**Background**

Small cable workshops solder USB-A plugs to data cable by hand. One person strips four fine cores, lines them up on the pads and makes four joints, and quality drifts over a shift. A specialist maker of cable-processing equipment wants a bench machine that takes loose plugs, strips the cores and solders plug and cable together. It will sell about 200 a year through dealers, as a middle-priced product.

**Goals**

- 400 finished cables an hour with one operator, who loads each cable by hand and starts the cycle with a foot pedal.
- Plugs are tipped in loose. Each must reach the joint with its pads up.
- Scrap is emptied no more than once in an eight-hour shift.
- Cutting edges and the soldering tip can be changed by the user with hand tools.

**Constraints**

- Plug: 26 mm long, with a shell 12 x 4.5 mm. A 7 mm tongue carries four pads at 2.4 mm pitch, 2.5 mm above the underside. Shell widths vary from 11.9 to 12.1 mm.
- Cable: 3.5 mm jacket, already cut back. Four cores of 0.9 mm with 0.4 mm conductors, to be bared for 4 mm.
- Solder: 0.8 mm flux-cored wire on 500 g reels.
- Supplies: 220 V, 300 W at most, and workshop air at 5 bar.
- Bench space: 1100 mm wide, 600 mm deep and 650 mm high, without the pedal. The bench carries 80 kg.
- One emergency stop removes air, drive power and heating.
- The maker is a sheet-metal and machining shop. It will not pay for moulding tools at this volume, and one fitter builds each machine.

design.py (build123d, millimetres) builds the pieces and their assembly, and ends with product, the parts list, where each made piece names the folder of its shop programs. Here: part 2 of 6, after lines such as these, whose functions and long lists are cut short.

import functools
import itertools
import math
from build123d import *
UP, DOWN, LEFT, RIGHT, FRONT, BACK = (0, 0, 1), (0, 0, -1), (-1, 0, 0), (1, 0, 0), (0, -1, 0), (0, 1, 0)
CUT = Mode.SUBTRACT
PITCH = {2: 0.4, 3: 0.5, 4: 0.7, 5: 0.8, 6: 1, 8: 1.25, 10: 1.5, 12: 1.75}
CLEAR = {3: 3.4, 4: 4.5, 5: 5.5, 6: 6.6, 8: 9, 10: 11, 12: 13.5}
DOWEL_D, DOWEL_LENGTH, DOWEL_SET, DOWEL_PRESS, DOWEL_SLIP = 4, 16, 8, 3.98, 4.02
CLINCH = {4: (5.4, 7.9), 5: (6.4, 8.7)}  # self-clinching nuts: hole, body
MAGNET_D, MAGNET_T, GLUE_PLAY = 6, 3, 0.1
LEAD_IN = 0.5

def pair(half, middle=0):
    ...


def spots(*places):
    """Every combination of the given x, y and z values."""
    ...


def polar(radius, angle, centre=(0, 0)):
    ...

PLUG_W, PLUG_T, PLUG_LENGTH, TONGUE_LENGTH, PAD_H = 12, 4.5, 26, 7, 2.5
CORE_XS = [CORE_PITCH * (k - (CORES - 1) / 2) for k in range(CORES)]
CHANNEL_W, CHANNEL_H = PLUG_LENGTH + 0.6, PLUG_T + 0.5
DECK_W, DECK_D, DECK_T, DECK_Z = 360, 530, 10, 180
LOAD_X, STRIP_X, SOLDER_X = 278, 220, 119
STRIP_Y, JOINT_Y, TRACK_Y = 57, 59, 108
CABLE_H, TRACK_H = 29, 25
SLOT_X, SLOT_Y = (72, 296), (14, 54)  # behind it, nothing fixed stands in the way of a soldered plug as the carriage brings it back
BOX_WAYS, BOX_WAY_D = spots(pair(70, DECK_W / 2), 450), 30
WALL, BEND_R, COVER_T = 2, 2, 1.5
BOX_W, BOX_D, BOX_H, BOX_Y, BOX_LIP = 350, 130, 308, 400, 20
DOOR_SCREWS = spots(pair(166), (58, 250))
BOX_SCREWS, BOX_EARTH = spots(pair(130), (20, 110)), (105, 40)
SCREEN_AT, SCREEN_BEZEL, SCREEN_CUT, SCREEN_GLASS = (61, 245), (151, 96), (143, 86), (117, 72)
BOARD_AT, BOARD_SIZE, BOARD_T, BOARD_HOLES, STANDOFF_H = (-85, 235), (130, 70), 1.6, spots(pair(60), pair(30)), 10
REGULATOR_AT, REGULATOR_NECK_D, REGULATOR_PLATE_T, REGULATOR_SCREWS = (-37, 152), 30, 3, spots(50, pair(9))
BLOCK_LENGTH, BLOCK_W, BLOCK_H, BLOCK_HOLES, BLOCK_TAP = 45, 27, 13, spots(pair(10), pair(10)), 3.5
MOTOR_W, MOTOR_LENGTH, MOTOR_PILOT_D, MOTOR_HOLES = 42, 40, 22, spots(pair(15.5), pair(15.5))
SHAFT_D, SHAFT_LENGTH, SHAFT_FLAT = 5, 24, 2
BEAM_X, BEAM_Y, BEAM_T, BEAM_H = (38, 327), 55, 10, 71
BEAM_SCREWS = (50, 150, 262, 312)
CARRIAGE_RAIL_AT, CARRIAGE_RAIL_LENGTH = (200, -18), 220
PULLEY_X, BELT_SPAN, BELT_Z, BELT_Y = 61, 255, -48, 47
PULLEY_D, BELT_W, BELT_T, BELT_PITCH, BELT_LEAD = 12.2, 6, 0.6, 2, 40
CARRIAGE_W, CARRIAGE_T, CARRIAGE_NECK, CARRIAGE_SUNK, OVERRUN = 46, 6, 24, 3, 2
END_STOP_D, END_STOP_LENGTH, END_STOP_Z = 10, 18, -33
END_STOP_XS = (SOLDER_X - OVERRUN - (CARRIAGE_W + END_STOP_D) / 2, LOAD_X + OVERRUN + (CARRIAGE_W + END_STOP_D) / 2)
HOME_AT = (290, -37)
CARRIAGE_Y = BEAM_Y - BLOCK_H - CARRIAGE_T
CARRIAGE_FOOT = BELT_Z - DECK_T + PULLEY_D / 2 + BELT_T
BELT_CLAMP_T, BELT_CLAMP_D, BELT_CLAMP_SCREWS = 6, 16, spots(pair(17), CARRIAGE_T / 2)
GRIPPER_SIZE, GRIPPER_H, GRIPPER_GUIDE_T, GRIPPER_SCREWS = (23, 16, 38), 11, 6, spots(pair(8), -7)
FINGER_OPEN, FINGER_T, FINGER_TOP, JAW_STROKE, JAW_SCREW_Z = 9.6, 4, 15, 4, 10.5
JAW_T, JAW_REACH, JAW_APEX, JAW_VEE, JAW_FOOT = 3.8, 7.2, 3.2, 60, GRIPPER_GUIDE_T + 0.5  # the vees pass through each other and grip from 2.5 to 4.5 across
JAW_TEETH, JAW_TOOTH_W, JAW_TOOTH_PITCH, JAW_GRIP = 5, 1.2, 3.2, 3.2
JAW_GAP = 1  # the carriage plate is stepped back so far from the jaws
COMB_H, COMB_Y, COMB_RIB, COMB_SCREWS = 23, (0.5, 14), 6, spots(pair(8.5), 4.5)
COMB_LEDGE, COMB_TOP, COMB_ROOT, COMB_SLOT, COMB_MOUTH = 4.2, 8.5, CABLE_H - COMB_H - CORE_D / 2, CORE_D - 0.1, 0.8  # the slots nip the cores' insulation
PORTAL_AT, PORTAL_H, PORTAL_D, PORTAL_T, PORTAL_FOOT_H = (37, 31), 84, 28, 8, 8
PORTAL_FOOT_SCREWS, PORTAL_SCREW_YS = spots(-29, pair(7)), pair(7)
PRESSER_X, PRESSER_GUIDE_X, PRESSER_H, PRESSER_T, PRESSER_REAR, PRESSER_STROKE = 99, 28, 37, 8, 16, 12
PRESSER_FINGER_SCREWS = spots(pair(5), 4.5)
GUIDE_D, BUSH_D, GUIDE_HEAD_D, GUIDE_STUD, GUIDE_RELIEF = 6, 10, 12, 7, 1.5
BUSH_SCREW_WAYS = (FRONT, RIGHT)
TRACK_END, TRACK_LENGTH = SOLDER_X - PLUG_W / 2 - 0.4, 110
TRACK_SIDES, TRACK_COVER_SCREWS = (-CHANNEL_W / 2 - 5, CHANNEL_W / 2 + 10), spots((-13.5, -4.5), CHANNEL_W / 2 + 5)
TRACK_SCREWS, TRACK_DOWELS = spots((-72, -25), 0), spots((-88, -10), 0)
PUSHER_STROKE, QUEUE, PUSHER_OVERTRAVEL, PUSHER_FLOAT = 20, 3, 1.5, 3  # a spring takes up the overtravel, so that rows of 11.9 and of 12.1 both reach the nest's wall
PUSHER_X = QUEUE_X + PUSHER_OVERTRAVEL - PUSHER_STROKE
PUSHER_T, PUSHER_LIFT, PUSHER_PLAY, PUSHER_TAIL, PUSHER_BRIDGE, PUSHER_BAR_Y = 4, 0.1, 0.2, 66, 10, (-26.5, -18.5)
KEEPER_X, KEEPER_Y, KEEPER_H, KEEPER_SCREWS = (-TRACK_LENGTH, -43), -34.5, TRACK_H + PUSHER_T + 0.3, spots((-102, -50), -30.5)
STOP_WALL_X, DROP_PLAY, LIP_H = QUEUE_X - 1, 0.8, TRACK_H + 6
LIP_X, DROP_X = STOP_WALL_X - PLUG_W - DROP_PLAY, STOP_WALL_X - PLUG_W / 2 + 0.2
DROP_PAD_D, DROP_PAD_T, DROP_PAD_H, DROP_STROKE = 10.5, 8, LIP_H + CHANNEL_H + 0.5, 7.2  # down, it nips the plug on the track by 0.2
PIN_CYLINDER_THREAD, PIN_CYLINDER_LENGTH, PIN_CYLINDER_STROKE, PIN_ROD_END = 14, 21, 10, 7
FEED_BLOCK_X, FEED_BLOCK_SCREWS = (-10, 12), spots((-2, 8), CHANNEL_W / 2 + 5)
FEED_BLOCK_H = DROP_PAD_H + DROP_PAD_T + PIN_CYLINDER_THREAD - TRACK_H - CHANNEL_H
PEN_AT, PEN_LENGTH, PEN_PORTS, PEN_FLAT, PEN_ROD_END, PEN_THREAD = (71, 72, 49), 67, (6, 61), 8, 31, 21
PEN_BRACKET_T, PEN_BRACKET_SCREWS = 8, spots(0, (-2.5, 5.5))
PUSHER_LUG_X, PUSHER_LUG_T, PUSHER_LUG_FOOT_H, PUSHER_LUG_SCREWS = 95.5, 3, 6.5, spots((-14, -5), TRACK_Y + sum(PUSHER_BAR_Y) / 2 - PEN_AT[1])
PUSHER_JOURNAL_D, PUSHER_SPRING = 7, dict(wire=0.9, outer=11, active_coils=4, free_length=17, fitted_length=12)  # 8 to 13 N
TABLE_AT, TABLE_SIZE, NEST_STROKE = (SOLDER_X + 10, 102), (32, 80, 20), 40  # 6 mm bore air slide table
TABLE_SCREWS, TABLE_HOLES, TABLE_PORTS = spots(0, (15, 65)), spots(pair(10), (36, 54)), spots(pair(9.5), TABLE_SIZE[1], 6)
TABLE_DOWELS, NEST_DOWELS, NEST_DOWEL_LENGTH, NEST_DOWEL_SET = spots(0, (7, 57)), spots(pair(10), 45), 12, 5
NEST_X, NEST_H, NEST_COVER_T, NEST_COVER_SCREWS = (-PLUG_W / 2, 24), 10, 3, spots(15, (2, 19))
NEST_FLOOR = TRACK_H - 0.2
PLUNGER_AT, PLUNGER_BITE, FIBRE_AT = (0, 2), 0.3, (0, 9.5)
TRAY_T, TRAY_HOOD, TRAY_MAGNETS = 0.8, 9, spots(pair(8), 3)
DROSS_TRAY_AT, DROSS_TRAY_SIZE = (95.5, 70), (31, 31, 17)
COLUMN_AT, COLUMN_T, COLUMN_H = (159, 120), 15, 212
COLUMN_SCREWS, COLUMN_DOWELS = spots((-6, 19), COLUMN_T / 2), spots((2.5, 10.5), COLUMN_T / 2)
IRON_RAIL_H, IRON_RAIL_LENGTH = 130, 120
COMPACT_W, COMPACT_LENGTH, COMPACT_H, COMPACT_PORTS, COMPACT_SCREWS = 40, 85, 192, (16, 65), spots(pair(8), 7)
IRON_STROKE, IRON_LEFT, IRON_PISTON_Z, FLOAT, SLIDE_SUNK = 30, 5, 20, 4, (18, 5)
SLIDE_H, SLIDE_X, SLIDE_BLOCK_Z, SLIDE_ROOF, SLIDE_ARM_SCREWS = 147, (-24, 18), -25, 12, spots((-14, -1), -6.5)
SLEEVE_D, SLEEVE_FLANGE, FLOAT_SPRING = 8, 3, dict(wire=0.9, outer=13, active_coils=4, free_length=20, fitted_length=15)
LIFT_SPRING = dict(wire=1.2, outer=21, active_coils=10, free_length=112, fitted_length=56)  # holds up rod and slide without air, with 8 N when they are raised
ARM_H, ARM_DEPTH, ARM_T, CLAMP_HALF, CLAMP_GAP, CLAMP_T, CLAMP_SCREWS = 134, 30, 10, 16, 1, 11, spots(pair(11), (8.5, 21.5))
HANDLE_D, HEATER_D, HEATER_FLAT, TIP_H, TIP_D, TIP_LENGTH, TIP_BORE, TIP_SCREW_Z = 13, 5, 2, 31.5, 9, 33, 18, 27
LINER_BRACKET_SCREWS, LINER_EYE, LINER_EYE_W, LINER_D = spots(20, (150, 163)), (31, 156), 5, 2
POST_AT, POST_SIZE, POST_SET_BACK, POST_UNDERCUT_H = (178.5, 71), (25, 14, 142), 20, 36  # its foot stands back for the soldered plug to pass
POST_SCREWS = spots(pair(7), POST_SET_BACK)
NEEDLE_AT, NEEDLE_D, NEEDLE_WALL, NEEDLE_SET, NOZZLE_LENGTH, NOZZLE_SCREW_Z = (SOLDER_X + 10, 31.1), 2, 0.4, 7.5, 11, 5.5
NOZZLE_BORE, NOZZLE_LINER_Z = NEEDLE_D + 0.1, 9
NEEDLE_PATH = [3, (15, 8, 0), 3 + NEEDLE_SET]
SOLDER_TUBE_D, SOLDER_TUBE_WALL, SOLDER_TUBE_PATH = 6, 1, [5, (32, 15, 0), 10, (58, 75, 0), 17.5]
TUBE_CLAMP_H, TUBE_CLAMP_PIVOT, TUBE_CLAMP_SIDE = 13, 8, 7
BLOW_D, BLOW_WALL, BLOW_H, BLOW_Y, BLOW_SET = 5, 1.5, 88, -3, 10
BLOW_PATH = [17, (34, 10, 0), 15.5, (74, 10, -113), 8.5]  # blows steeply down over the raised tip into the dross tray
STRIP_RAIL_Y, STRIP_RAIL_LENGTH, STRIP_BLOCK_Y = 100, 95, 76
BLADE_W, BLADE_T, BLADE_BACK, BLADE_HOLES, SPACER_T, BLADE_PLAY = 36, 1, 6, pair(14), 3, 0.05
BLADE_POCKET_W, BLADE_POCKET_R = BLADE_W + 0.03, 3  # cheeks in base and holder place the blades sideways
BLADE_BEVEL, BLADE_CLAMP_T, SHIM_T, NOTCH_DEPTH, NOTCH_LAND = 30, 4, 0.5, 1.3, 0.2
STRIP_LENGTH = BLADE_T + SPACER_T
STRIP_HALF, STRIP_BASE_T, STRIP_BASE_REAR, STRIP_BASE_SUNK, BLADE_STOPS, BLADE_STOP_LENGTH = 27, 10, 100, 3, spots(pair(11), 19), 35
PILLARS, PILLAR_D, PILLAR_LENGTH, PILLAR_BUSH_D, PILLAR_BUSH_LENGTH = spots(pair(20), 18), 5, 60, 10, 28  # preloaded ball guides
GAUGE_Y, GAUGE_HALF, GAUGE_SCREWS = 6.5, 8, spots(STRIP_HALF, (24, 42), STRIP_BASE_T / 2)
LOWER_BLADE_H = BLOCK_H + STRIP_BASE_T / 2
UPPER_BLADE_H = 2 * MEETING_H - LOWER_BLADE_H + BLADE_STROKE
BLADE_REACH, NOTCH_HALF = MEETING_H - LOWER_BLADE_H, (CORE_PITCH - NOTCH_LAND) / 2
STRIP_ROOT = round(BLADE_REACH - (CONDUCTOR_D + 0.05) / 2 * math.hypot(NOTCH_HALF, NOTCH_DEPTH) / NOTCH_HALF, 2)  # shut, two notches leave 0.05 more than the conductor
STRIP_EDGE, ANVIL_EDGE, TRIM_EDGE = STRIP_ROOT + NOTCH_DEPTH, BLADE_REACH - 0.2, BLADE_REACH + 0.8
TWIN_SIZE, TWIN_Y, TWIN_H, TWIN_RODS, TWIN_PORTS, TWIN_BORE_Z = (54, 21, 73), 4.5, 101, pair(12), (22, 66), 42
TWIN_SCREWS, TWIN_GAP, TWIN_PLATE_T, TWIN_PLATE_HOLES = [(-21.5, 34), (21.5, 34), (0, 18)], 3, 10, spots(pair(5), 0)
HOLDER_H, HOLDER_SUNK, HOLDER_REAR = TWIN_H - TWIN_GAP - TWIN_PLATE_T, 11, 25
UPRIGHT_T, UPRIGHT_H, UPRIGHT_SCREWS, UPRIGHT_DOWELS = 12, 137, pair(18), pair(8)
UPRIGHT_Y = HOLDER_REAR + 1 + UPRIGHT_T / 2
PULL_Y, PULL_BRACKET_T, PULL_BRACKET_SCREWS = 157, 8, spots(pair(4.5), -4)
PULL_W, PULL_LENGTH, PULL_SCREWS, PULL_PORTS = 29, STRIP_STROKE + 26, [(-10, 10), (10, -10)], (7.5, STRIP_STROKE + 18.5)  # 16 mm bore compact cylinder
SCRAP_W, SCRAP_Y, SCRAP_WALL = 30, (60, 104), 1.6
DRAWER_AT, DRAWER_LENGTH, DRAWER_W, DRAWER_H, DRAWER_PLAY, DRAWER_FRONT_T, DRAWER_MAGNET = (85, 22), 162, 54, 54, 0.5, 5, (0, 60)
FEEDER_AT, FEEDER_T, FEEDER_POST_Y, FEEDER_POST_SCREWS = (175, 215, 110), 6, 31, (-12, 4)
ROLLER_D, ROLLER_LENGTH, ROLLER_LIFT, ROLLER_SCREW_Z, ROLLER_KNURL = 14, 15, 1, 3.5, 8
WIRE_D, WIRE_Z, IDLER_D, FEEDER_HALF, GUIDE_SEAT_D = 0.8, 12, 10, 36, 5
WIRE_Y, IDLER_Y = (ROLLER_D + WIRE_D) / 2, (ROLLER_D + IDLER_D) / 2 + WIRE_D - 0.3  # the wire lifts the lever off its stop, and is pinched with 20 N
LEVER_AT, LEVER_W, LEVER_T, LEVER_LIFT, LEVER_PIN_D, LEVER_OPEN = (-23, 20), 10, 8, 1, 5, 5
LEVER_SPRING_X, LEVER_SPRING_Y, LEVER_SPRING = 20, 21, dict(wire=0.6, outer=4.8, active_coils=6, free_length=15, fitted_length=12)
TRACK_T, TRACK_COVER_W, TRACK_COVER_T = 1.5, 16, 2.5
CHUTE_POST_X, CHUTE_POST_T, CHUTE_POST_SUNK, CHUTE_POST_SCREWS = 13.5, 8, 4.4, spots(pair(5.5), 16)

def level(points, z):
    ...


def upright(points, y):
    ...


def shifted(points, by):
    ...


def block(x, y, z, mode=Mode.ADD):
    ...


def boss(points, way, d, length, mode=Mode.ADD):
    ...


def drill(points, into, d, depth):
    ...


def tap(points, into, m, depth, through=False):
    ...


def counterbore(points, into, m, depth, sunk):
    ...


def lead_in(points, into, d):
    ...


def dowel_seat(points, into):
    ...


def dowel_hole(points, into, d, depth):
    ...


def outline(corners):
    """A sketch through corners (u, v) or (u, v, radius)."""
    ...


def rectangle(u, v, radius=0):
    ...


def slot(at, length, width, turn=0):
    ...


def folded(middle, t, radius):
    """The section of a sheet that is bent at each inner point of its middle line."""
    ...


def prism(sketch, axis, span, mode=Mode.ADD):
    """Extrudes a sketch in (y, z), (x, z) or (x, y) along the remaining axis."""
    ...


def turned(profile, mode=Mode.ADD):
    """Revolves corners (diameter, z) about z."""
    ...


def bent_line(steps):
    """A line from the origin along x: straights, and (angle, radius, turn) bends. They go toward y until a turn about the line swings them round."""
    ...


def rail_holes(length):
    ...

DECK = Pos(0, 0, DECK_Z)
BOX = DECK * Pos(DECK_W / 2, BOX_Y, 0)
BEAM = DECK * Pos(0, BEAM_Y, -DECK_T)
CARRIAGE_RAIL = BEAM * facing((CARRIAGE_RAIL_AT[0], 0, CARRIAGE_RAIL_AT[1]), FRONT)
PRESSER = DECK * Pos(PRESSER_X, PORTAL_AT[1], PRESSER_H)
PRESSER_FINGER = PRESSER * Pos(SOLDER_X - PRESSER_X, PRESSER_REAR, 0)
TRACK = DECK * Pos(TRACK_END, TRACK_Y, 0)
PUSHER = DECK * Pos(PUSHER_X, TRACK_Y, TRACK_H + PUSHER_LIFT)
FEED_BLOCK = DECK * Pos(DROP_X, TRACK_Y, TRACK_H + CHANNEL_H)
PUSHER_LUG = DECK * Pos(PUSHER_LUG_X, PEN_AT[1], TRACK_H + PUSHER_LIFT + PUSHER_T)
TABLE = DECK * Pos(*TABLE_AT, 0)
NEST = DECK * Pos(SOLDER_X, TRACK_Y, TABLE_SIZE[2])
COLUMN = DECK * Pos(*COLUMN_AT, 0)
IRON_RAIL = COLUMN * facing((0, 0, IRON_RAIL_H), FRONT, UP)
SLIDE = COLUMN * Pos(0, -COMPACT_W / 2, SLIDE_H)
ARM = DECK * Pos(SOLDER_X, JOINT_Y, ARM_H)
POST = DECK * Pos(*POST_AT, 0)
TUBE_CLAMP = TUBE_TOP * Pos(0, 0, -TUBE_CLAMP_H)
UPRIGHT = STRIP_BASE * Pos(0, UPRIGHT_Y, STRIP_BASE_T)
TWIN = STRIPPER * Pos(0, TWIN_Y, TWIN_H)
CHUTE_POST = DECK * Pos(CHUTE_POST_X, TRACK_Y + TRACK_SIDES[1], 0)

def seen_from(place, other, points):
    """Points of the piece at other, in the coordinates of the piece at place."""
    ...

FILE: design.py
def make_box_floor():
    with BuildPart() as floor:
        prism(rectangle(pair(BOX_W / 2), (COVER_T, BOX_D), BEND_R + WALL), "z", (0, WALL))
        drill(level(BOX_SCREWS, 0), UP, CLINCH[5][0], WALL)
        drill(seen_from(BOX, DECK, level(BOX_WAYS, 0)), UP, BOX_WAY_D, WALL)
    return floor.part


def make_box_door():
    with BuildPart() as door:
        prism(rectangle(pair(BOX_W / 2), (1, BOX_H), 2), "z", (0, COVER_T))
        prism(rectangle(pair(SCREEN_CUT[0] / 2, SCREEN_AT[0]), pair(SCREEN_CUT[1] / 2, SCREEN_AT[1])), "z", (0, COVER_T), CUT)
        drill(level(DOOR_SCREWS, 0), UP, CLEAR[4], COVER_T)
    return door.part


def make_valve_board():
    with BuildPart() as board:
        block(pair(BOARD_SIZE[0] / 2), pair(BOARD_SIZE[1] / 2), (0, BOARD_T))
        drill(level(BOARD_HOLES, 0), UP, 3.2, BOARD_T)
    return board.part


def make_regulator_plate():
    half, reach = 19, 58
    with BuildPart() as plate:
        prism(outline([(-half - 2, -half, 12), (reach, -half + 2, 2), (reach, half - 2, 2), (-half - 2, half, 12)]), "z", (0, REGULATOR_PLATE_T))
        drill([(0, 0, 0)], UP, REGULATOR_NECK_D + 0.4, REGULATOR_PLATE_T)
        drill(level(REGULATOR_SCREWS, 0), UP, CLEAR[4], REGULATOR_PLATE_T)
    return plate.part


# Carriage and cable clamp

def make_guide_beam():
    lip_x, lip_y, lip_z, tension = (SLOT_X[0] + 5, SLOT_X[1] - 5), (-6, SLOT_Y[1] - BEAM_Y - 0.2), -3, 3
    with BuildPart() as beam:
        block(BEAM_X, (0, BEAM_T), (-BEAM_H, 0))
        block(lip_x, (lip_y[0], 0), (lip_z, 0))
        block(lip_x, lip_y, (0, DECK_T))  # lines the rear of the deck's slot
        tap(spots(BEAM_SCREWS, BEAM_T / 2, 0), DOWN, 5, 12)
        tap(seen_from(BEAM, CARRIAGE_RAIL, spots(rail_holes(CARRIAGE_RAIL_LENGTH), 0, 0)), BACK, 3, BEAM_T, through=True)
        tap(spots(END_STOP_XS, 0, END_STOP_Z), BACK, 4, BEAM_T, through=True)
        drill(upright([HOME_AT], 0), BACK, 8, BEAM_T)  # M8 x 1
        drill([(PULLEY_X, 0, BELT_Z)], BACK, MOTOR_PILOT_D + 0.1, BEAM_T)  # NEMA 17 pilot
        lead_in([(PULLEY_X, BEAM_T, BELT_Z)], FRONT, MOTOR_PILOT_D + 0.1)
        drill(upright(shifted(MOTOR_HOLES, (PULLEY_X, BELT_Z)), 0), BACK, CLEAR[3], BEAM_T)
        prism(slot((PULLEY_X + BELT_SPAN, BELT_Z), CLEAR[5] + tension, CLEAR[5]), "y", (0, BEAM_T), CUT)
    return beam.part


def make_carriage_plate():
    shoulder, top, shelf_h, head_z, head_t, fillet_r = -14, COMB_H, 7, 7, 10, 3.5
    wide, neck = CARRIAGE_W / 2, CARRIAGE_NECK / 2
    with BuildPart() as plate:
        prism(outline([(-wide, CARRIAGE_FOOT), (wide, CARRIAGE_FOOT), (wide, shoulder), (neck, shoulder, fillet_r), (neck, top), (-neck, top), (-neck, shoulder, fillet_r), (-wide, shoulder)]), "y", (0, CARRIAGE_T))
        block(pair(wide), (CARRIAGE_T, BELT_CLAMP_D), (CARRIAGE_FOOT, CARRIAGE_FOOT + shelf_h))
        block(pair(neck), (CARRIAGE_T, head_t), (head_z, top))
        block(pair(neck), (0, JAW_GAP), (GRIPPER_H + JAW_FOOT - JAW_GAP, top), CUT)
        counterbore(upright(shifted(BLOCK_HOLES, (0, CARRIAGE_RAIL_AT[1] - DECK_T)), 0), BACK, 3, CARRIAGE_T, CARRIAGE_SUNK)
        tap(upright(shifted(GRIPPER_SCREWS, (0, GRIPPER_H)), 0), BACK, 3, CARRIAGE_T, through=True)
        tap(level(COMB_SCREWS, top), DOWN, 3, 8)
        tap(level(BELT_CLAMP_SCREWS, CARRIAGE_FOOT), UP, 3, 7.5)
    return plate.part


def make_belt_clamp():
    seat, edge, tooth_w, tooth_h = BELT_T - 0.1, BELT_Y - CARRIAGE_Y - BELT_W / 2 - 1, 1.3, 0.8
    with BuildPart() as clamp:
        block(pair(CARRIAGE_W / 2), (0, BELT_CLAMP_D), (-BELT_CLAMP_T, 0))
        block(pair(CARRIAGE_W / 2), (edge, BELT_CLAMP_D), (-seat, 0), CUT)
        for x in range(BELT_PITCH - CARRIAGE_W // 2, CARRIAGE_W // 2 - 1, BELT_PITCH):  # GT2 teeth
            prism(slot((x, BELT_CLAMP_D), 2 * (BELT_CLAMP_D - edge) - 0.4, tooth_w, 90), "z", (-seat - tooth_h, 0), CUT)
        drill(level(BELT_CLAMP_SCREWS, 0), DOWN, CLEAR[3], BELT_CLAMP_T)
    return clamp.part


def make_end_stop():
    with BuildPart() as stop:
        turned([(CLEAR[4], 0), (END_STOP_D, 0), (END_STOP_D, END_STOP_LENGTH - LEAD_IN), (END_STOP_D - 2 * LEAD_IN, END_STOP_LENGTH), (CLEAR[4], END_STOP_LENGTH)])
    return stop.part


def make_jaw():
    top, teeth_z, cable, half = 24, 13, CABLE_H - GRIPPER_H, GRIPPER_SIZE[1] / 2
    mouth = (JAW_REACH - JAW_APEX) * math.tan(math.radians(JAW_VEE / 2))
    with BuildPart() as jaw:
        prism(outline([(-JAW_T, JAW_FOOT), (0, JAW_FOOT), (0, FINGER_TOP), (FINGER_T, FINGER_TOP), (FINGER_T, top), (-JAW_T, top)]), "y", pair(half))
        for k in range(JAW_TEETH):  # those of the other jaw pass between them
            block((-JAW_REACH, -JAW_T), pair(JAW_TOOTH_W / 2, JAW_TOOTH_PITCH * (k + 0.25) - half), (teeth_z, top))
        prism(outline([(-JAW_REACH, cable - mouth), (-JAW_APEX, cable), (-JAW_REACH, cable + mouth)]), "y", pair(half), CUT)
        tap([(0, 0, JAW_SCREW_Z)], LEFT, 3, JAW_T, through=True)
    return jaw.part


def make_comb():  # the jacket lies on its ledge, and the cores are pressed into its slots
    rib_half, rib = 5.5, (COMB_Y[1] - COMB_RIB, COMB_Y[1])
    with BuildPart() as comb:
        block(pair(CARRIAGE_NECK / 2), COMB_Y, (0, COMB_LEDGE))
        block(pair(rib_half), rib, (COMB_LEDGE, COMB_TOP))
        side = [(COMB_SLOT / 2, COMB_ROOT), (COMB_SLOT / 2, COMB_TOP - COMB_MOUTH + COMB_SLOT / 2), (COMB_MOUTH, COMB_TOP)]
        for x in CORE_XS:
            prism(outline([(x + u, v) for u, v in side] + [(x - u, v) for u, v in side[::-1]]), "y", rib, CUT)
        drill(level(COMB_SCREWS, 0), UP, CLEAR[3], COMB_LEDGE)
    return comb.part


# Core presser

def make_portal_post():
    toe, step, step_h, foot_h, fillet_r = -36, -20, 17, PORTAL_FOOT_H, 4.5
    half = PORTAL_T / 2
    with BuildPart() as post:
        prism(outline([(toe, 0), (half, 0), (half, PORTAL_H), (-half, PORTAL_H), (-half, step_h, fillet_r), (step, step_h), (step, foot_h, fillet_r), (toe, foot_h)]), "y", pair(PORTAL_D / 2))
        for at in PORTAL_FOOT_SCREWS:
            prism(slot(at, 9, CLEAR[4]), "z", (0, foot_h), CUT)
        tap(spots(0, PORTAL_SCREW_YS, PORTAL_H), DOWN, 4, 10)
    return post.part


def make_portal_plate():
    ends, nose_d = (-74, 42), 16.2
    with BuildPart() as plate:
        block(ends, pair(PORTAL_D / 2), (0, PORTAL_T))
        counterbore(spots(PORTAL_AT[0] - PRESSER_X, PORTAL_SCREW_YS, PORTAL_T), DOWN, 4, PORTAL_T, 4.4)
        drill([(0, 0, 0)], UP, nose_d, PORTAL_T)  # ISO 6432 nose, M16 x 1.5
        lead_in([(0, 0, PORTAL_T)], DOWN, nose_d)
        drill([(PRESSER_GUIDE_X, 0, 0)], UP, BUSH_D, PORTAL_T)
        lead_in([(PRESSER_GUIDE_X, 0, 0)], UP, BUSH_D)
        for way in BUSH_SCREW_WAYS:
            tap([(PRESSER_GUIDE_X, 0, PORTAL_T / 2)], way, 3, PORTAL_D / 2, through=True)
    return plate.part


def make_guide_bush():
    body_d, length, seat_d = 14, 15, BUSH_D + 0.04
    with BuildPart() as bush:
        turned([(GUIDE_D, -length), (body_d - 2 * LEAD_IN, -length), (body_d, LEAD_IN - length), (body_d, 0), (seat_d, 0), (seat_d, PORTAL_T - 1), (seat_d - 0.6, PORTAL_T - 0.2), (GUIDE_D, PORTAL_T - 0.2)])
    return bush.part


def make_guide_rod():
    d, head_d, head_h, flats, stud, relief = GUIDE_D - 0.05, GUIDE_HEAD_D, 11, 10, GUIDE_STUD, GUIDE_RELIEF
    length = PORTAL_H + PORTAL_T - PRESSER_H - PRESSER_T + 1.5  # the head stays clear, so that the piston rod's thread sets the height
    with BuildPart() as rod:
        turned([(0, -stud), (3, -stud), (4, LEAD_IN - stud), (4, -relief), (3, -relief), (3, 0), (d - 0.6, 0), (d, 0.3), (d, length), (head_d, length), (head_d, length + head_h), (0, length + head_h)])
        for side in (-1, 1):
            block((side * flats / 2, side * head_d), pair(head_d), (length + head_h - 4, length + head_h), CUT)
    return rod.part


def make_presser_plate():
    ends, front = (-8, 36), -10
    with BuildPart() as plate:
        block(ends, (front, PRESSER_REAR), (0, PRESSER_T))
        tap([(0, 0, 0)], UP, 6, PRESSER_T, through=True)
        tap([(PRESSER_GUIDE_X, 0, 0)], UP, 4, PRESSER_T, through=True)
        tap(seen_from(PRESSER, PRESSER_FINGER, upright(PRESSER_FINGER_SCREWS, 0)), FRONT, 3, 7)
    return plate.part


def make_presser_finger():  # its notches lay the cores on the plug's tongue
    t, half, knee, slope, reach, notch = 1, 9, -2, 38, 11, 0.6
    toe = polar(reach, -slope, (t / 2, knee))
    with BuildPart() as finger:
        prism(folded([(t / 2, PRESSER_T + 1), (t / 2, knee), toe], t, t), "x", pair(half))
        drill(upright(PRESSER_FINGER_SCREWS, 0), BACK, CLEAR[3], t)
        with Locations(*[Pos(x, *toe) * Rot(-slope, 0, 45) for x in CORE_XS]):
            Box(notch * math.sqrt(2), notch * math.sqrt(2), 2 * t, mode=CUT)
    return finger.part


# Plug feed

def make_plug_track():
    top, front, fillet_r, wall_lead = TRACK_H + CHANNEL_H, -22, 6.5, 1
    (left, step), rear = KEEPER_X, TRACK_SIDES[1]
    groove = (PUSHER_BAR_Y[0] - PUSHER_PLAY, PUSHER_BAR_Y[1] + PUSHER_PLAY)
    wall = PUSHER_X - PUSHER_TAIL + PUSHER_BRIDGE + PUSHER_STROKE + 1.5 - TRACK_END
    with BuildPart() as track:
        prism(outline([(left, KEEPER_Y), (step, KEEPER_Y), (step, front, fillet_r), (0, front), (0, rear), (left, rear)]), "z", (0, TRACK_H))
        block((left, 0), (CHANNEL_W / 2, rear), (TRACK_H, top))
        prism(outline([(wall, groove[1]), (0, groove[1]), (0, -CHANNEL_W / 2 - wall_lead), (-wall_lead, -CHANNEL_W / 2), (wall, -CHANNEL_W / 2)]), "z", (TRACK_H, top))
        block(KEEPER_X, (KEEPER_Y, groove[0]), (TRACK_H, KEEPER_H))  # the pusher's bar runs between this lip and the front wall
        block((left, LIP_X + 0.5 - TRACK_END), TRACK_SIDES, (KEEPER_H, top), CUT)  # the chute's foot lies here
        tap(level(TRACK_SCREWS, 0), UP, 5, 12)
        dowel_seat(level(TRACK_DOWELS, 0), UP)
        tap(level(TRACK_COVER_SCREWS, top) + level(KEEPER_SCREWS, KEEPER_H) + seen_from(TRACK, FEED_BLOCK, level(FEED_BLOCK_SCREWS, 0)), DOWN, 3, 8)
        tap(seen_from(TRACK, CHUTE_POST, upright(CHUTE_POST_SCREWS, 0)), FRONT, 4, 10)
    return track.part


def make_track_cover():
    length, window = TRACK_END - DROP_X - FEED_BLOCK_X[1] - 0.4, (10, 4)
    with BuildPart() as cover:
        prism(rectangle((-length, 0), TRACK_SIDES), "z", (0, TRACK_T))
        prism(slot((-length / 2, 3), *window), "z", (0, TRACK_T), CUT)
        drill(level(TRACK_COVER_SCREWS, 0), UP, CLEAR[3], TRACK_T)
    return cover.part


def make_feed_block():  # the end of its pocket is the stop wall
    sides, half, ceiling, over_chute = (TRACK_SIDES[0] + 0.5, TRACK_SIDES[1]), CHANNEL_W / 2 + 0.2, FEED_BLOCK_H - PIN_CYLINDER_THREAD, 10
    with BuildPart() as body:
        block(FEED_BLOCK_X, sides, (0, FEED_BLOCK_H))
        block((FEED_BLOCK_X[0], LIP_X + 0.5 - DROP_X), sides, (0, over_chute), CUT)
        prism(outline([(-half, 0), (half, 0), (half, ceiling, 3), (-half, ceiling, 3)]), "x", (FEED_BLOCK_X[0], STOP_WALL_X - DROP_X), CUT)
        tap([(0, 0, FEED_BLOCK_H)], DOWN, 10, PIN_CYLINDER_THREAD, through=True)
        drill(level(FEED_BLOCK_SCREWS, 0), UP, CLEAR[3], FEED_BLOCK_H)
    return body.part


def make_drop_pad():
    with BuildPart() as pad:
        turned([(0, 0), (DROP_PAD_D - 2 * LEAD_IN, 0), (DROP_PAD_D, LEAD_IN), (DROP_PAD_D, DROP_PAD_T), (0, DROP_PAD_T)])
        tap([(0, 0, 0)], UP, 3, DROP_PAD_T, through=True)
    return pad.part


def make_pusher():
    half, tail, bridge, end = PLUG_LENGTH / 2, -PUSHER_TAIL, PUSHER_BRIDGE - PUSHER_TAIL, PUSHER_LUG_X + PUSHER_LUG_T - PUSHER_X
    outer, inner = PUSHER_BAR_Y
    with BuildPart() as pusher:
        prism(outline([(0, half), (tail, half, 2), (tail, outer, 2), (end, outer, 1), (end, inner, 1), (bridge, inner, 1), (bridge, -half, 1), (0, -half)]), "z", (0, PUSHER_T))
        tap(seen_from(PUSHER, PUSHER_LUG, level(PUSHER_LUG_SCREWS, 0)), DOWN, 3, PUSHER_T, through=True)
    return pusher.part


def make_pusher_keeper():  # holds the pusher's bar down in its groove
    with BuildPart() as keeper:
        prism(rectangle(KEEPER_X, (KEEPER_Y, PUSHER_BAR_Y[1] - 1), 1), "z", (0, WALL))
        drill(level(KEEPER_SCREWS, 0), UP, CLEAR[3], WALL)
    return keeper.part


def make_pusher_lug():  # its eye is loose on the sleeve, so that the piston rod only pushes and pulls
    rod_z, half, toe, fillet_r = PEN_AT[2] - TRACK_H - PUSHER_LIFT - PUSHER_T, 7, -18, 4.5
    front, rear = (y + TRACK_Y - PEN_AT[1] for y in PUSHER_BAR_Y)
    with BuildPart() as lug:
        prism(outline([(toe, front), (0, front, fillet_r), (0, -half), (PUSHER_LUG_T, -half), (PUSHER_LUG_T, rear), (toe, rear)]), "z", (0, PUSHER_LUG_FOOT_H))
        block((0, PUSHER_LUG_T), (-half, rear), (PUSHER_LUG_FOOT_H, rod_z + half))
        drill([(0, 0, rod_z)], RIGHT, PUSHER_JOURNAL_D + 0.6, PUSHER_LUG_T)
        drill(level(PUSHER_LUG_SCREWS, 0), UP, CLEAR[3], PUSHER_LUG_FOOT_H)
    return lug.part


def make_pusher_sleeve():
    top, stop_d, flange_d, flange_t = PUSHER_SPRING["fitted_length"], 8.8, 12, 1.5
    with BuildPart() as sleeve:
        turned([(0, -PUSHER_LUG_T), (PUSHER_JOURNAL_D - 0.6, -PUSHER_LUG_T), (PUSHER_JOURNAL_D, 0.3 - PUSHER_LUG_T), (PUSHER_JOURNAL_D, PUSHER_FLOAT), (stop_d, PUSHER_FLOAT), (stop_d, top),
                (flange_d, top), (flange_d, top + flange_t), (0, top + flange_t)])
        tap([(0, 0, -PUSHER_LUG_T)], UP, 5, PUSHER_LUG_T + top + flange_t, through=True)
    return sleeve.part


def make_pusher_spring():
    return coil_spring(**PUSHER_SPRING)


def make_pen_bracket():
    sides, top = (-10, 9.2), PEN_AT[2] + 10
    with BuildPart() as bracket:
        prism(outline([(sides[0], 0), (sides[1], 0), (sides[1], top, 3), (sides[0], top, 3)]), "x", pair(PEN_BRACKET_T / 2))
        drill([(-PEN_BRACKET_T / 2, 0, PEN_AT[2])], RIGHT, 10, PEN_BRACKET_T)  # M10 x 1 cylinder nose
        tap(level(PEN_BRACKET_SCREWS, 0), UP, 4, 12)
    return bracket.part

def make_nest():
    floor, front, shell, rear = NEST_FLOOR - TABLE_SIZE[2], -PLUG_LENGTH / 2, TONGUE_LENGTH - PLUG_LENGTH / 2, CHANNEL_W / 2
    (left, right), end = NEST_X, rear + NEST_STROKE + 1
    with BuildPart() as nest:
        block(NEST_X, (front, end), (0, floor))
        prism(outline([(left + 1, rear), (right, rear), (right, end), (left, end), (left, rear + 2)]), "z", (floor, NEST_H))  # its left flank holds back the queue
        block((PLUG_W / 2, NEST_X[1]), (shell, rear - 5), (floor, NEST_H))
        counterbore(seen_from(NEST, TABLE, level(TABLE_HOLES, TABLE_SIZE[2] + NEST_H)), DOWN, 3, NEST_H, 3.5)
        dowel_hole(seen_from(NEST, TABLE, level(NEST_DOWELS, TABLE_SIZE[2])), UP, DOWEL_PRESS, NEST_H)
        tap(level(NEST_COVER_SCREWS, 0), UP, 3, NEST_H, through=True)
    return nest.part


def make_nest_cover():
    with BuildPart() as cover:
        prism(rectangle(NEST_X, (-3.5, 24), 1), "z", (0, NEST_COVER_T))
        drill(level(NEST_COVER_SCREWS, 0), UP, CLEAR[3], NEST_COVER_T)
        tap(level([PLUNGER_AT], 0), UP, 4, NEST_COVER_T, through=True)
        tap(level([FIBRE_AT], 0), UP, 3, NEST_COVER_T, through=True)
    return cover.part


def make_dross_tray():
    """A pan with four flanges and notched corners; the left one turns in as a hood, which keeps the splash down."""
    (width, depth, height), t = DROSS_TRAY_SIZE, TRAY_T
    x, y, corner = (width - t) / 2, (depth - t) / 2, 2 * t + 0.5
    with BuildPart() as pan:
        prism(folded([(TRAY_HOOD - x, height - t / 2), (-x, height - t / 2), (-x, t / 2), (x, t / 2), (x, height)], t, t), "y", pair(depth / 2 - corner))
        prism(folded([(-y, height), (-y, t / 2), (y, t / 2), (y, height)], t, t), "x", pair(width / 2 - corner))
    return pan.part


# Iron head

def make_iron_column():
    left, right, waist, waist_z = -22, 25, -12, 60
    with BuildPart() as column:
        prism(outline([(waist, 0), (right, 0), (right, COLUMN_H), (left, COLUMN_H), (left, waist_z + 10), (waist, waist_z, 8)]), "y", (0, COLUMN_T))
        tap(seen_from(COLUMN, IRON_RAIL, spots(rail_holes(IRON_RAIL_LENGTH), 0, 0)) + upright(LINER_BRACKET_SCREWS, 0), BACK, 3, 8)
        tap(upright(shifted(COMPACT_SCREWS, (0, COMPACT_H)), 0), BACK, 4, COLUMN_T, through=True)
        tap(level(COLUMN_SCREWS, 0), UP, 5, 12)
        dowel_seat(level(COLUMN_DOWELS, 0), UP)
    return column.part


def make_iron_slide():
    front, rear, bottom, step_y, step_z = -COMPACT_W / 2, COMPACT_W / 2 - BLOCK_H, -45, -8, -24
    with BuildPart() as slide:
        prism(outline([(front, 0), (front, step_z), (step_y, step_z), (step_y, bottom), (rear, bottom), (rear, 0)]), "x", SLIDE_X)
        for x, z in shifted(BLOCK_HOLES, (0, SLIDE_BLOCK_Z)):
            counterbore([(x, front, z)], BACK, 3, rear - front, SLIDE_SUNK[z > step_z])
        drill([(0, 0, 0)], DOWN, SLEEVE_D, SLIDE_ROOF)
        lead_in([(0, 0, 0)], DOWN, SLEEVE_D)
        drill([(0, 0, bottom)], UP, 11, -bottom - SLIDE_ROOF)
        tap([(SLIDE_X[0], y, z) for y, z in SLIDE_ARM_SCREWS], RIGHT, 4, 12)
    return slide.part


def make_float_sleeve():
    top, journal, stop_d, flange_d = FLOAT_SPRING["fitted_length"], SLEEVE_D - 0.06, 10, 15
    with BuildPart() as sleeve:
        turned([(5.3, -SLIDE_ROOF), (journal - 0.6, -SLIDE_ROOF), (journal, 0.3 - SLIDE_ROOF), (journal, FLOAT), (stop_d, FLOAT), (stop_d, top),
                (flange_d, top), (flange_d, top + SLEEVE_FLANGE), (5.3, top + SLEEVE_FLANGE)])
    return sleeve.part


def coil_spring(wire, outer, fitted_length, **_):
    with BuildPart() as spring:
        boss([(0, 0, 0)], UP, outer, fitted_length)
        drill([(0, 0, 0)], UP, outer - 2 * wire, fitted_length)
    return spring.part


def make_float_spring():
    return coil_spring(**FLOAT_SPRING)


def make_lift_spring():
    return coil_spring(**LIFT_SPRING)


def make_lift_cap():  # sits on the nut of the rod's stroke sleeve
    return ring(CLEAR[6], LIFT_SPRING["outer"] + 1, WALL)


def make_iron_arm():
    rear, bar, fillet_r = COLUMN_AT[1] - BLOCK_H - JOINT_Y, CLAMP_HALF - ARM_T, 6.5
    with BuildPart() as arm:
        prism(outline([(-CLAMP_HALF, CLAMP_GAP / 2), (CLAMP_HALF, CLAMP_GAP / 2), (CLAMP_HALF, rear), (bar, rear), (bar, CLAMP_T + 3, fillet_r), (-CLAMP_HALF, CLAMP_T + 3)]), "z", (0, ARM_DEPTH))
        drill([(0, 0, 0)], UP, HANDLE_D, ARM_DEPTH)
        tap(upright(CLAMP_SCREWS, CLAMP_GAP / 2), BACK, 4, 10)
        counterbore(seen_from(ARM, SLIDE, [(SLIDE_X[0] - ARM_T, y, z) for y, z in SLIDE_ARM_SCREWS]), RIGHT, 4, ARM_T, 4.4)
    return arm.part


def make_iron_cap():
    with BuildPart() as cap:
        block(pair(CLAMP_HALF), (-CLAMP_T, -CLAMP_GAP / 2), (0, ARM_DEPTH))
        drill([(0, 0, 0)], UP, HANDLE_D, ARM_DEPTH)
        counterbore(upright(CLAMP_SCREWS, -CLAMP_T), BACK, 4, CLAMP_T, 4.4)
    return cap.part


def make_liner_bracket():
    sides, span = (15, 40), (144, 169)
    with BuildPart() as bracket:
        prism(rectangle(sides, span, 1), "z", (0, WALL))
        drill(level(LINER_BRACKET_SCREWS, 0), UP, CLEAR[3], WALL)
        prism(slot(LINER_EYE, 14, LINER_EYE_W, -55), "z", (0, WALL), CUT)
    return bracket.part


# Solder nozzle and air jet

def make_nozzle_post():
    width, depth, height = POST_SIZE
    (toe, heel), knee, fillet_r = pair(depth / 2, POST_SET_BACK), POST_UNDERCUT_H + 8, 5.5
    pivot = seen_from(POST, TUBE_CLAMP, [(-TUBE_CLAMP_PIVOT, 5, TUBE_CLAMP_H / 2)])
    with BuildPart() as post:
        prism(outline([(toe, 0), (heel, 0), (heel, knee), (depth / 2, knee + POST_SET_BACK, fillet_r), (depth / 2, height), (-depth / 2, height),
                       (-depth / 2, POST_UNDERCUT_H), (toe, POST_UNDERCUT_H, fillet_r)]), "x", pair(width / 2))
        tap(level(POST_SCREWS, 0), UP, 5, 12)
        tap(pivot, BACK, 4, depth, through=True)
        drill([(-width / 2, BLOW_Y, BLOW_H)], RIGHT, BLOW_D + 0.1, BLOW_SET)
        drill([(-width / 2, BLOW_Y, BLOW_H)], RIGHT, 2.5, width / 2 + 5)  # air passage
        drill([(3, depth / 2, BLOW_H)], FRONT, 5, 6)  # M5 port
        drill([(3, depth / 2, BLOW_H)], FRONT, 5 - PITCH[5], depth / 2 - BLOW_Y)
    return post.part


def make_tube_clamp():
    half = POST_AT[1] - POST_SIZE[1] / 2 - JOINT_Y
    with BuildPart() as clamp:
        block((-TUBE_CLAMP_PIVOT - 5, TUBE_CLAMP_SIDE), pair(half), (0, TUBE_CLAMP_H))
        drill([(0, 0, 0)], UP, SOLDER_TUBE_D + 0.1, TUBE_CLAMP_H)
        counterbore([(-TUBE_CLAMP_PIVOT, -half, TUBE_CLAMP_H / 2)], BACK, 4, 2 * half, 4.4)
        tap([(TUBE_CLAMP_SIDE, 0, TUBE_CLAMP_H / 2)], LEFT, 3, TUBE_CLAMP_SIDE, through=True)
    return clamp.part


def bent_tube(d, wall, steps):
    with BuildPart() as tube:
        with BuildSketch(Plane.YZ) as section:
            Circle(d / 2)
            Circle(d / 2 - wall, mode=CUT)
        sweep(section.sketch, bent_line(steps))
    return tube.part


def make_solder_tube():
    return bent_tube(SOLDER_TUBE_D, SOLDER_TUBE_WALL, SOLDER_TUBE_PATH)


def make_solder_nozzle():  # the needle and the wire's liner butt in its bore
    bore, spigot, spigot_d, cone = NOZZLE_BORE, 3.5, SOLDER_TUBE_D - 2 * SOLDER_TUBE_WALL - 0.1, 4
    with BuildPart() as nozzle:
        turned([(bore, 0), (3, 0), (SOLDER_TUBE_D, cone), (SOLDER_TUBE_D, NOZZLE_LENGTH), (spigot_d, NOZZLE_LENGTH), (spigot_d, NOZZLE_LENGTH + spigot), (bore, NOZZLE_LENGTH + spigot)])
        tap([(SOLDER_TUBE_D / 2, 0, NOZZLE_SCREW_Z)], LEFT, 3, SOLDER_TUBE_D / 2, through=True)
        tap([(SOLDER_TUBE_D / 2, 0, NOZZLE_LINER_Z)], LEFT, 2, SOLDER_TUBE_D / 2, through=True)
    return nozzle.part


def make_solder_needle():  # solder does not wet it; it lays the wire level under the four teeth, and is changed by one screw
    return bent_tube(NEEDLE_D, NEEDLE_WALL, NEEDLE_PATH)


def make_blow_tube():
    return bent_tube(BLOW_D, BLOW_WALL, BLOW_PATH)


# Stripper

def make_strip_base():
    seat, window = STRIP_LENGTH + SHIM_T, (pair(10), (STRIP_LENGTH + SHIM_T + 2, 14))
    with BuildPart() as base:
        block(pair(STRIP_HALF), (-BLADE_T, STRIP_BASE_REAR), (0, STRIP_BASE_T))
        block(pair(BLADE_POCKET_W / 2), (-BLADE_T, seat), (0, STRIP_BASE_T), CUT)
        prism(rectangle(*window, 3), "z", (0, STRIP_BASE_T), CUT)  # scraps fall through
        counterbore(level(shifted(BLOCK_HOLES, (0, STRIP_BLOCK_Y)), STRIP_BASE_T), DOWN, 3, STRIP_BASE_T, STRIP_BASE_SUNK)
        counterbore(spots(UPRIGHT_SCREWS, UPRIGHT_Y, 0), UP, 5, STRIP_BASE_T, 5.5)
        dowel_hole(spots(UPRIGHT_DOWELS, UPRIGHT_Y, STRIP_BASE_T), DOWN, DOWEL_SLIP, STRIP_BASE_T)
        dowel_hole(level(PILLARS, STRIP_BASE_T), DOWN, PILLAR_D - 0.02, STRIP_BASE_T)
        tap(level(BLADE_STOPS, 0), UP, 4, STRIP_BASE_T, through=True)
        tap(spots(BLADE_HOLES, seat, STRIP_BASE_T / 2), BACK, 3, 8.5)
        tap(GAUGE_SCREWS, LEFT, 3, 8)
        tap([(0, STRIP_BASE_REAR, STRIP_BASE_T / 2)], FRONT, 5, 9)
    return base.part


def make_length_gauge():  # at the load station the cores are pushed up to its flag; it draws back with the head
    side, face, flag, top = STRIP_HALF + WALL / 2, GAUGE_Y + WALL / 2, pair(GAUGE_HALF, LOAD_X - STRIP_X), CABLE_H + 4 - BLOCK_H
    with BuildPart() as gauge:
        prism(folded([(side, GAUGE_SCREWS[-1][1] + 5), (side, face), (flag[1], face)], WALL, BEND_R), "z", (0, STRIP_BASE_T))
        prism(outline([(flag[0], 0), (flag[1], 0), (flag[1], top, 2), (flag[0], top, 2)]), "y", pair(WALL / 2, face))
        drill(GAUGE_SCREWS, RIGHT, CLEAR[3], WALL)
    return gauge.part


def make_strip_upright():
    half, face, key_d = UPRIGHT_T / 2, TWIN_Y + TWIN_SIZE[1] / 2 - UPRIGHT_Y, 7
    neck = HOLDER_H + 5 - BLOCK_H - STRIP_BASE_T
    with BuildPart() as plate:
        prism(outline([(-half, 0), (half, 0), (half, neck + UPRIGHT_T), (face + UPRIGHT_T, neck + UPRIGHT_T), (face + UPRIGHT_T, UPRIGHT_H), (face, UPRIGHT_H), (face, neck), (-half, neck)]), "x", pair(TWIN_SIZE[0] / 2))
        tap(seen_from(UPRIGHT, TWIN, upright(TWIN_SCREWS, TWIN_SIZE[1] / 2)), BACK, 4, UPRIGHT_T, through=True)
        drill(spots(BLADE_HOLES, -half, UPPER_BLADE_H - BLOCK_H - STRIP_BASE_T), BACK, key_d, UPRIGHT_T)  # the upper blades' screws are reached through these
        tap(spots(UPRIGHT_SCREWS, 0, 0), UP, 5, 13)
        dowel_seat(spots(UPRIGHT_DOWELS, 0, 0), UP)
    return plate.part


def make_blade_holder():
    front, height, holes_z, cheek = -6, 45, UPPER_BLADE_H - HOLDER_H, STRIP_LENGTH + BLADE_T
    ceiling, rear, pocket = holes_z + BLADE_BACK, HOLDER_REAR - BLADE_PLAY, BLADE_POCKET_W / 2
    pillars = shifted(PILLARS, (0, -BLADE_PLAY))
    with BuildPart() as holder:
        prism(outline([(front, 0), (front, -height), (cheek, -height), (cheek, ceiling), (rear, ceiling), (rear, 0)]), "x", pair(STRIP_HALF))
        prism(outline([(-pocket, -height), (pocket, -height), (pocket, ceiling, BLADE_POCKET_R), (-pocket, ceiling, BLADE_POCKET_R)]), "y", (0, cheek), CUT)
        tap(spots(BLADE_HOLES, 0, holes_z), FRONT, 3, -front, through=True)
        counterbore(level(shifted(TWIN_PLATE_HOLES, (0, TWIN_Y - BLADE_PLAY)), ceiling), UP, 4, -ceiling, HOLDER_SUNK)
        dowel_hole(level(pillars, ceiling), UP, PILLAR_BUSH_D + GLUE_PLAY, -ceiling)  # the bushes are glued in while they stand on their pillars
    return holder.part


def blade_edge(edge, root=None):
    """The cutting edge from right to left: straight, or with a notch for each core."""
    notches = [c for x in CORE_XS[::-1] if root for c in ((x + NOTCH_HALF, edge), (x, root), (x - NOTCH_HALF, edge))]
    return [(BLADE_W / 2, edge), *notches, (-BLADE_W / 2, edge)]


def blade(edge, root=None):
    """A blade that lies on its flat face, with its edge toward +y; the bevel follows the notches."""
    half, shoulder, tongue, corner_r, run = BLADE_W / 2, BLADE_BACK + 0.5, 7, BLADE_POCKET_R + 0.5, BLADE_T / math.tan(math.radians(BLADE_BEVEL))
    with BuildPart() as knife:
        prism(outline([(-half, -BLADE_BACK, corner_r), (half, -BLADE_BACK, corner_r), (half, shoulder), (tongue, shoulder, 1), (tongue, edge), (-tongue, edge), (-tongue, shoulder, 1), (-half, shoulder)]), "z", (0, BLADE_T))
        prism(outline([(edge, 0), (edge, BLADE_T), (edge - run, BLADE_T)]), "x", pair(half), CUT)
        for x in CORE_XS if root else ():
            slant = Vector(0, -run * math.hypot(NOTCH_HALF, NOTCH_DEPTH) / NOTCH_HALF, BLADE_T)
            extrude(outline([(x, root), (x + 3 * NOTCH_HALF, root + 3 * NOTCH_DEPTH), (x - 3 * NOTCH_HALF, root + 3 * NOTCH_DEPTH)]), slant.length, dir=slant, mode=CUT)
        drill(spots(BLADE_HOLES, 0, 0), UP, CLEAR[3], BLADE_T)
    return knife.part


def make_strip_blade():
    return blade(STRIP_EDGE, STRIP_ROOT)


def make_trim_blade():
    return blade(TRIM_EDGE)


def make_trim_anvil():
    return blade(ANVIL_EDGE)


def packing(half, holes, t):
    with BuildPart() as plate:
        prism(rectangle(pair(half), pair(BLADE_BACK - 0.2), BLADE_POCKET_R), "z", (0, t))
        drill(spots(holes, 0, 0), UP, CLEAR[3], t)
    return plate.part


def make_blade_spacer():  # spacers and pads are ground together to one thickness
    return packing(BLADE_W / 2 - 0.2, BLADE_HOLES, SPACER_T)


def make_blade_pad():  # the slugs of insulation drop between the two
    return packing(BLADE_W / 2 - 0.2 - BLADE_HOLES[1], 0, SPACER_T)


def make_blade_shim():  # chosen from 0.3 to 0.7 to set the play between upper and lower blades
    return packing(BLADE_W / 2 - 0.2, BLADE_HOLES, SHIM_T)


def make_blade_clamp():
    with BuildPart() as clamp:
        prism(rectangle(pair(BLADE_W / 2 - 0.2), (-13, 6), 1), "z", (0, BLADE_CLAMP_T))
        drill(spots(BLADE_HOLES, 0, 0), UP, CLEAR[3], BLADE_CLAMP_T)
    return clamp.part


def make_pull_bracket():
    half = 17
    with BuildPart() as bracket:
        block(pair(half), (-PULL_BRACKET_T, 0), (0, LOWER_BLADE_H + half))
        drill([(0, 0, LOWER_BLADE_H)], FRONT, 10.5, PULL_BRACKET_T)
        tap(upright(shifted(PULL_SCREWS, (0, LOWER_BLADE_H)), 0), FRONT, 3, PULL_BRACKET_T, through=True)
        tap(level(PULL_BRACKET_SCREWS, 0), UP, 4, 7.5)
    return bracket.part


def make_scrap_funnel():  # its front wall slopes back past the guide beam
    play, rim, bottom = 0.2, 2, DRAWER_AT[1] + DRAWER_H + 2 - DECK_Z
    half, front, throat, rear = SCRAP_W / 2 - play, SCRAP_Y[0] + play, BEAM_Y + BEAM_T + 0.5, SCRAP_Y[1] - play
    side_view = lambda t: outline([(front + t, SCRAP_WALL), (front + t, 0), (throat + t, -DECK_T + 0.5), (throat + t, bottom), (rear - t, bottom), (rear - t, SCRAP_WALL)])
    with BuildPart() as funnel:
        prism(side_view(0), "x", pair(half))
        prism(rectangle(pair(half + rim), (front - rim, rear + rim), rim), "z", (0, SCRAP_WALL))
        prism(side_view(SCRAP_WALL), "x", pair(half - SCRAP_WALL), CUT)
    return funnel.part


def make_drawer_guide():
    side = DRAWER_W / 2 + DRAWER_PLAY + WALL / 2
    with BuildPart() as guide:
        prism(folded([(-side, DRAWER_H / 2), (-side, -WALL / 2), (side, -WALL / 2), (side, DRAWER_H / 2)], WALL, BEND_R), "x", (-DRAWER_LENGTH, -WALL))
    return guide.part


def make_scrap_drawer():  # 0.4 litres, a shift's scrap
    t, half, lap, grip = SCRAP_WALL, DRAWER_W / 2, 4, 12
    section = lambda inset: outline([(inset - half, inset, 3), (half - inset, inset, 3), (half - inset, DRAWER_H), (inset - half, DRAWER_H)])
    with BuildPart() as drawer:
        prism(section(0), "x", (-DRAWER_LENGTH, 0))
        prism(section(t), "x", (t - DRAWER_LENGTH, 0), CUT)
        prism(rectangle(pair(half + lap), (-lap, DRAWER_MAGNET[1] + MAGNET_D), 3), "x", (0, DRAWER_FRONT_T))
        prism(outline([(DRAWER_FRONT_T, DRAWER_H - 10), (DRAWER_FRONT_T + grip, DRAWER_H - 10), (DRAWER_FRONT_T + grip, DRAWER_H - 18), (DRAWER_FRONT_T + grip + 3, DRAWER_H - 18),
                       (DRAWER_FRONT_T + grip + 3, DRAWER_H - 7, 3), (DRAWER_FRONT_T, DRAWER_H - 7)]), "y", pair(half - 7))
        drill([(0, *DRAWER_MAGNET)], RIGHT, MAGNET_D + 2 * GLUE_PLAY, MAGNET_T)
    return drawer.part


# Solder feeder

def make_feeder_post():
    with BuildPart() as post:
        block((FEEDER_POST_SCREWS[0] - 8, FEEDER_POST_SCREWS[1] + 8), pair(6), (0, FEEDER_AT[2] - FEEDER_T))
        tap(spots(FEEDER_POST_SCREWS, 0, 0), UP, 5, 12)
        tap(spots(FEEDER_POST_SCREWS, 0, FEEDER_AT[2] - FEEDER_T), DOWN, 4, 10)
    return post.part


def make_feeder_plate():
    span, lug_t, lug_h, spring_lug_h = (-24, 38), 8, 18, 10
    with BuildPart() as plate:
        block(pair(FEEDER_HALF), span, (-FEEDER_T, 0))
        for side in (-1, 1):  # the right one also stops the lever
            block((side * (FEEDER_HALF - lug_t), side * FEEDER_HALF), (0, LEVER_AT[1] - LEVER_W / 2), (0, lug_h))
            drill([(side * FEEDER_HALF, WIRE_Y, WIRE_Z)], (-side, 0, 0), GUIDE_SEAT_D, lug_t)
            lead_in([(side * FEEDER_HALF, WIRE_Y, WIRE_Z)], (-side, 0, 0), GUIDE_SEAT_D)
        block(pair(7, LEVER_SPRING_X), (span[1] - lug_t, span[1]), (0, spring_lug_h))
        tap([(LEVER_SPRING_X, span[1], LEVER_LIFT + LEVER_T / 2)], FRONT, 6, lug_t, through=True)
        drill([(0, 0, 0)], DOWN, MOTOR_PILOT_D + 0.1, FEEDER_T)  # NEMA 17 pilot
        lead_in([(0, 0, -FEEDER_T)], UP, MOTOR_PILOT_D + 0.1)
        counterbore(level(MOTOR_HOLES, 0), DOWN, 3, FEEDER_T, 3.5)
        drill(spots(FEEDER_POST_SCREWS, FEEDER_POST_Y, 0), DOWN, CLEAR[4], FEEDER_T)
        tap(level([LEVER_AT], 0), DOWN, 4, FEEDER_T, through=True)
    return plate.part


def make_feed_roller():
    with BuildPart() as roller:
        turned([(SHAFT_D, 0), (ROLLER_D, 0), (ROLLER_D, ROLLER_LENGTH - LEAD_IN), (ROLLER_D - 2 * LEAD_IN, ROLLER_LENGTH), (SHAFT_D, ROLLER_LENGTH)])
        tap([(ROLLER_D / 2, 0, ROLLER_SCREW_Z)], LEFT, 3, ROLLER_D / 2, through=True)
    return roller.part


def make_idler_lever():
    half, tail, nose_r, seat_d = LEVER_W / 2, 67, 4.5, 5
    idler, spring_x = (-LEVER_AT[0], IDLER_Y - LEVER_AT[1]), LEVER_SPRING_X - LEVER_AT[0]
    nose = [(idler[0] - 2 * nose_r, -half, 5), (idler[0] - 3, idler[1] - nose_r, 3), (idler[0] + 3, idler[1] - nose_r, 3), (idler[0] + 2 * nose_r, -half, 5)]
    with BuildPart() as lever:
        prism(outline([(-6, -half, 4), *nose, (tail, -half, 2), (tail, half, 2), (-6, half, 4)]), "z", (0, LEVER_T))
        boss(level([idler], LEVER_T), UP, seat_d, WIRE_Z - 2 - LEVER_LIFT - LEVER_T)  # bears on the 623's inner ring
        tap(level([idler], 0), UP, 3, LEVER_T + 1, through=True)
        drill([(0, 0, 0)], UP, LEVER_PIN_D + 0.05, LEVER_T)
        drill([(spring_x, half, LEVER_T / 2)], FRONT, LEVER_SPRING["outer"] + 0.7, LEVER_AT[1] + half - LEVER_SPRING_Y)
    return lever.part


def make_lever_spring():
    return coil_spring(**LEVER_SPRING)
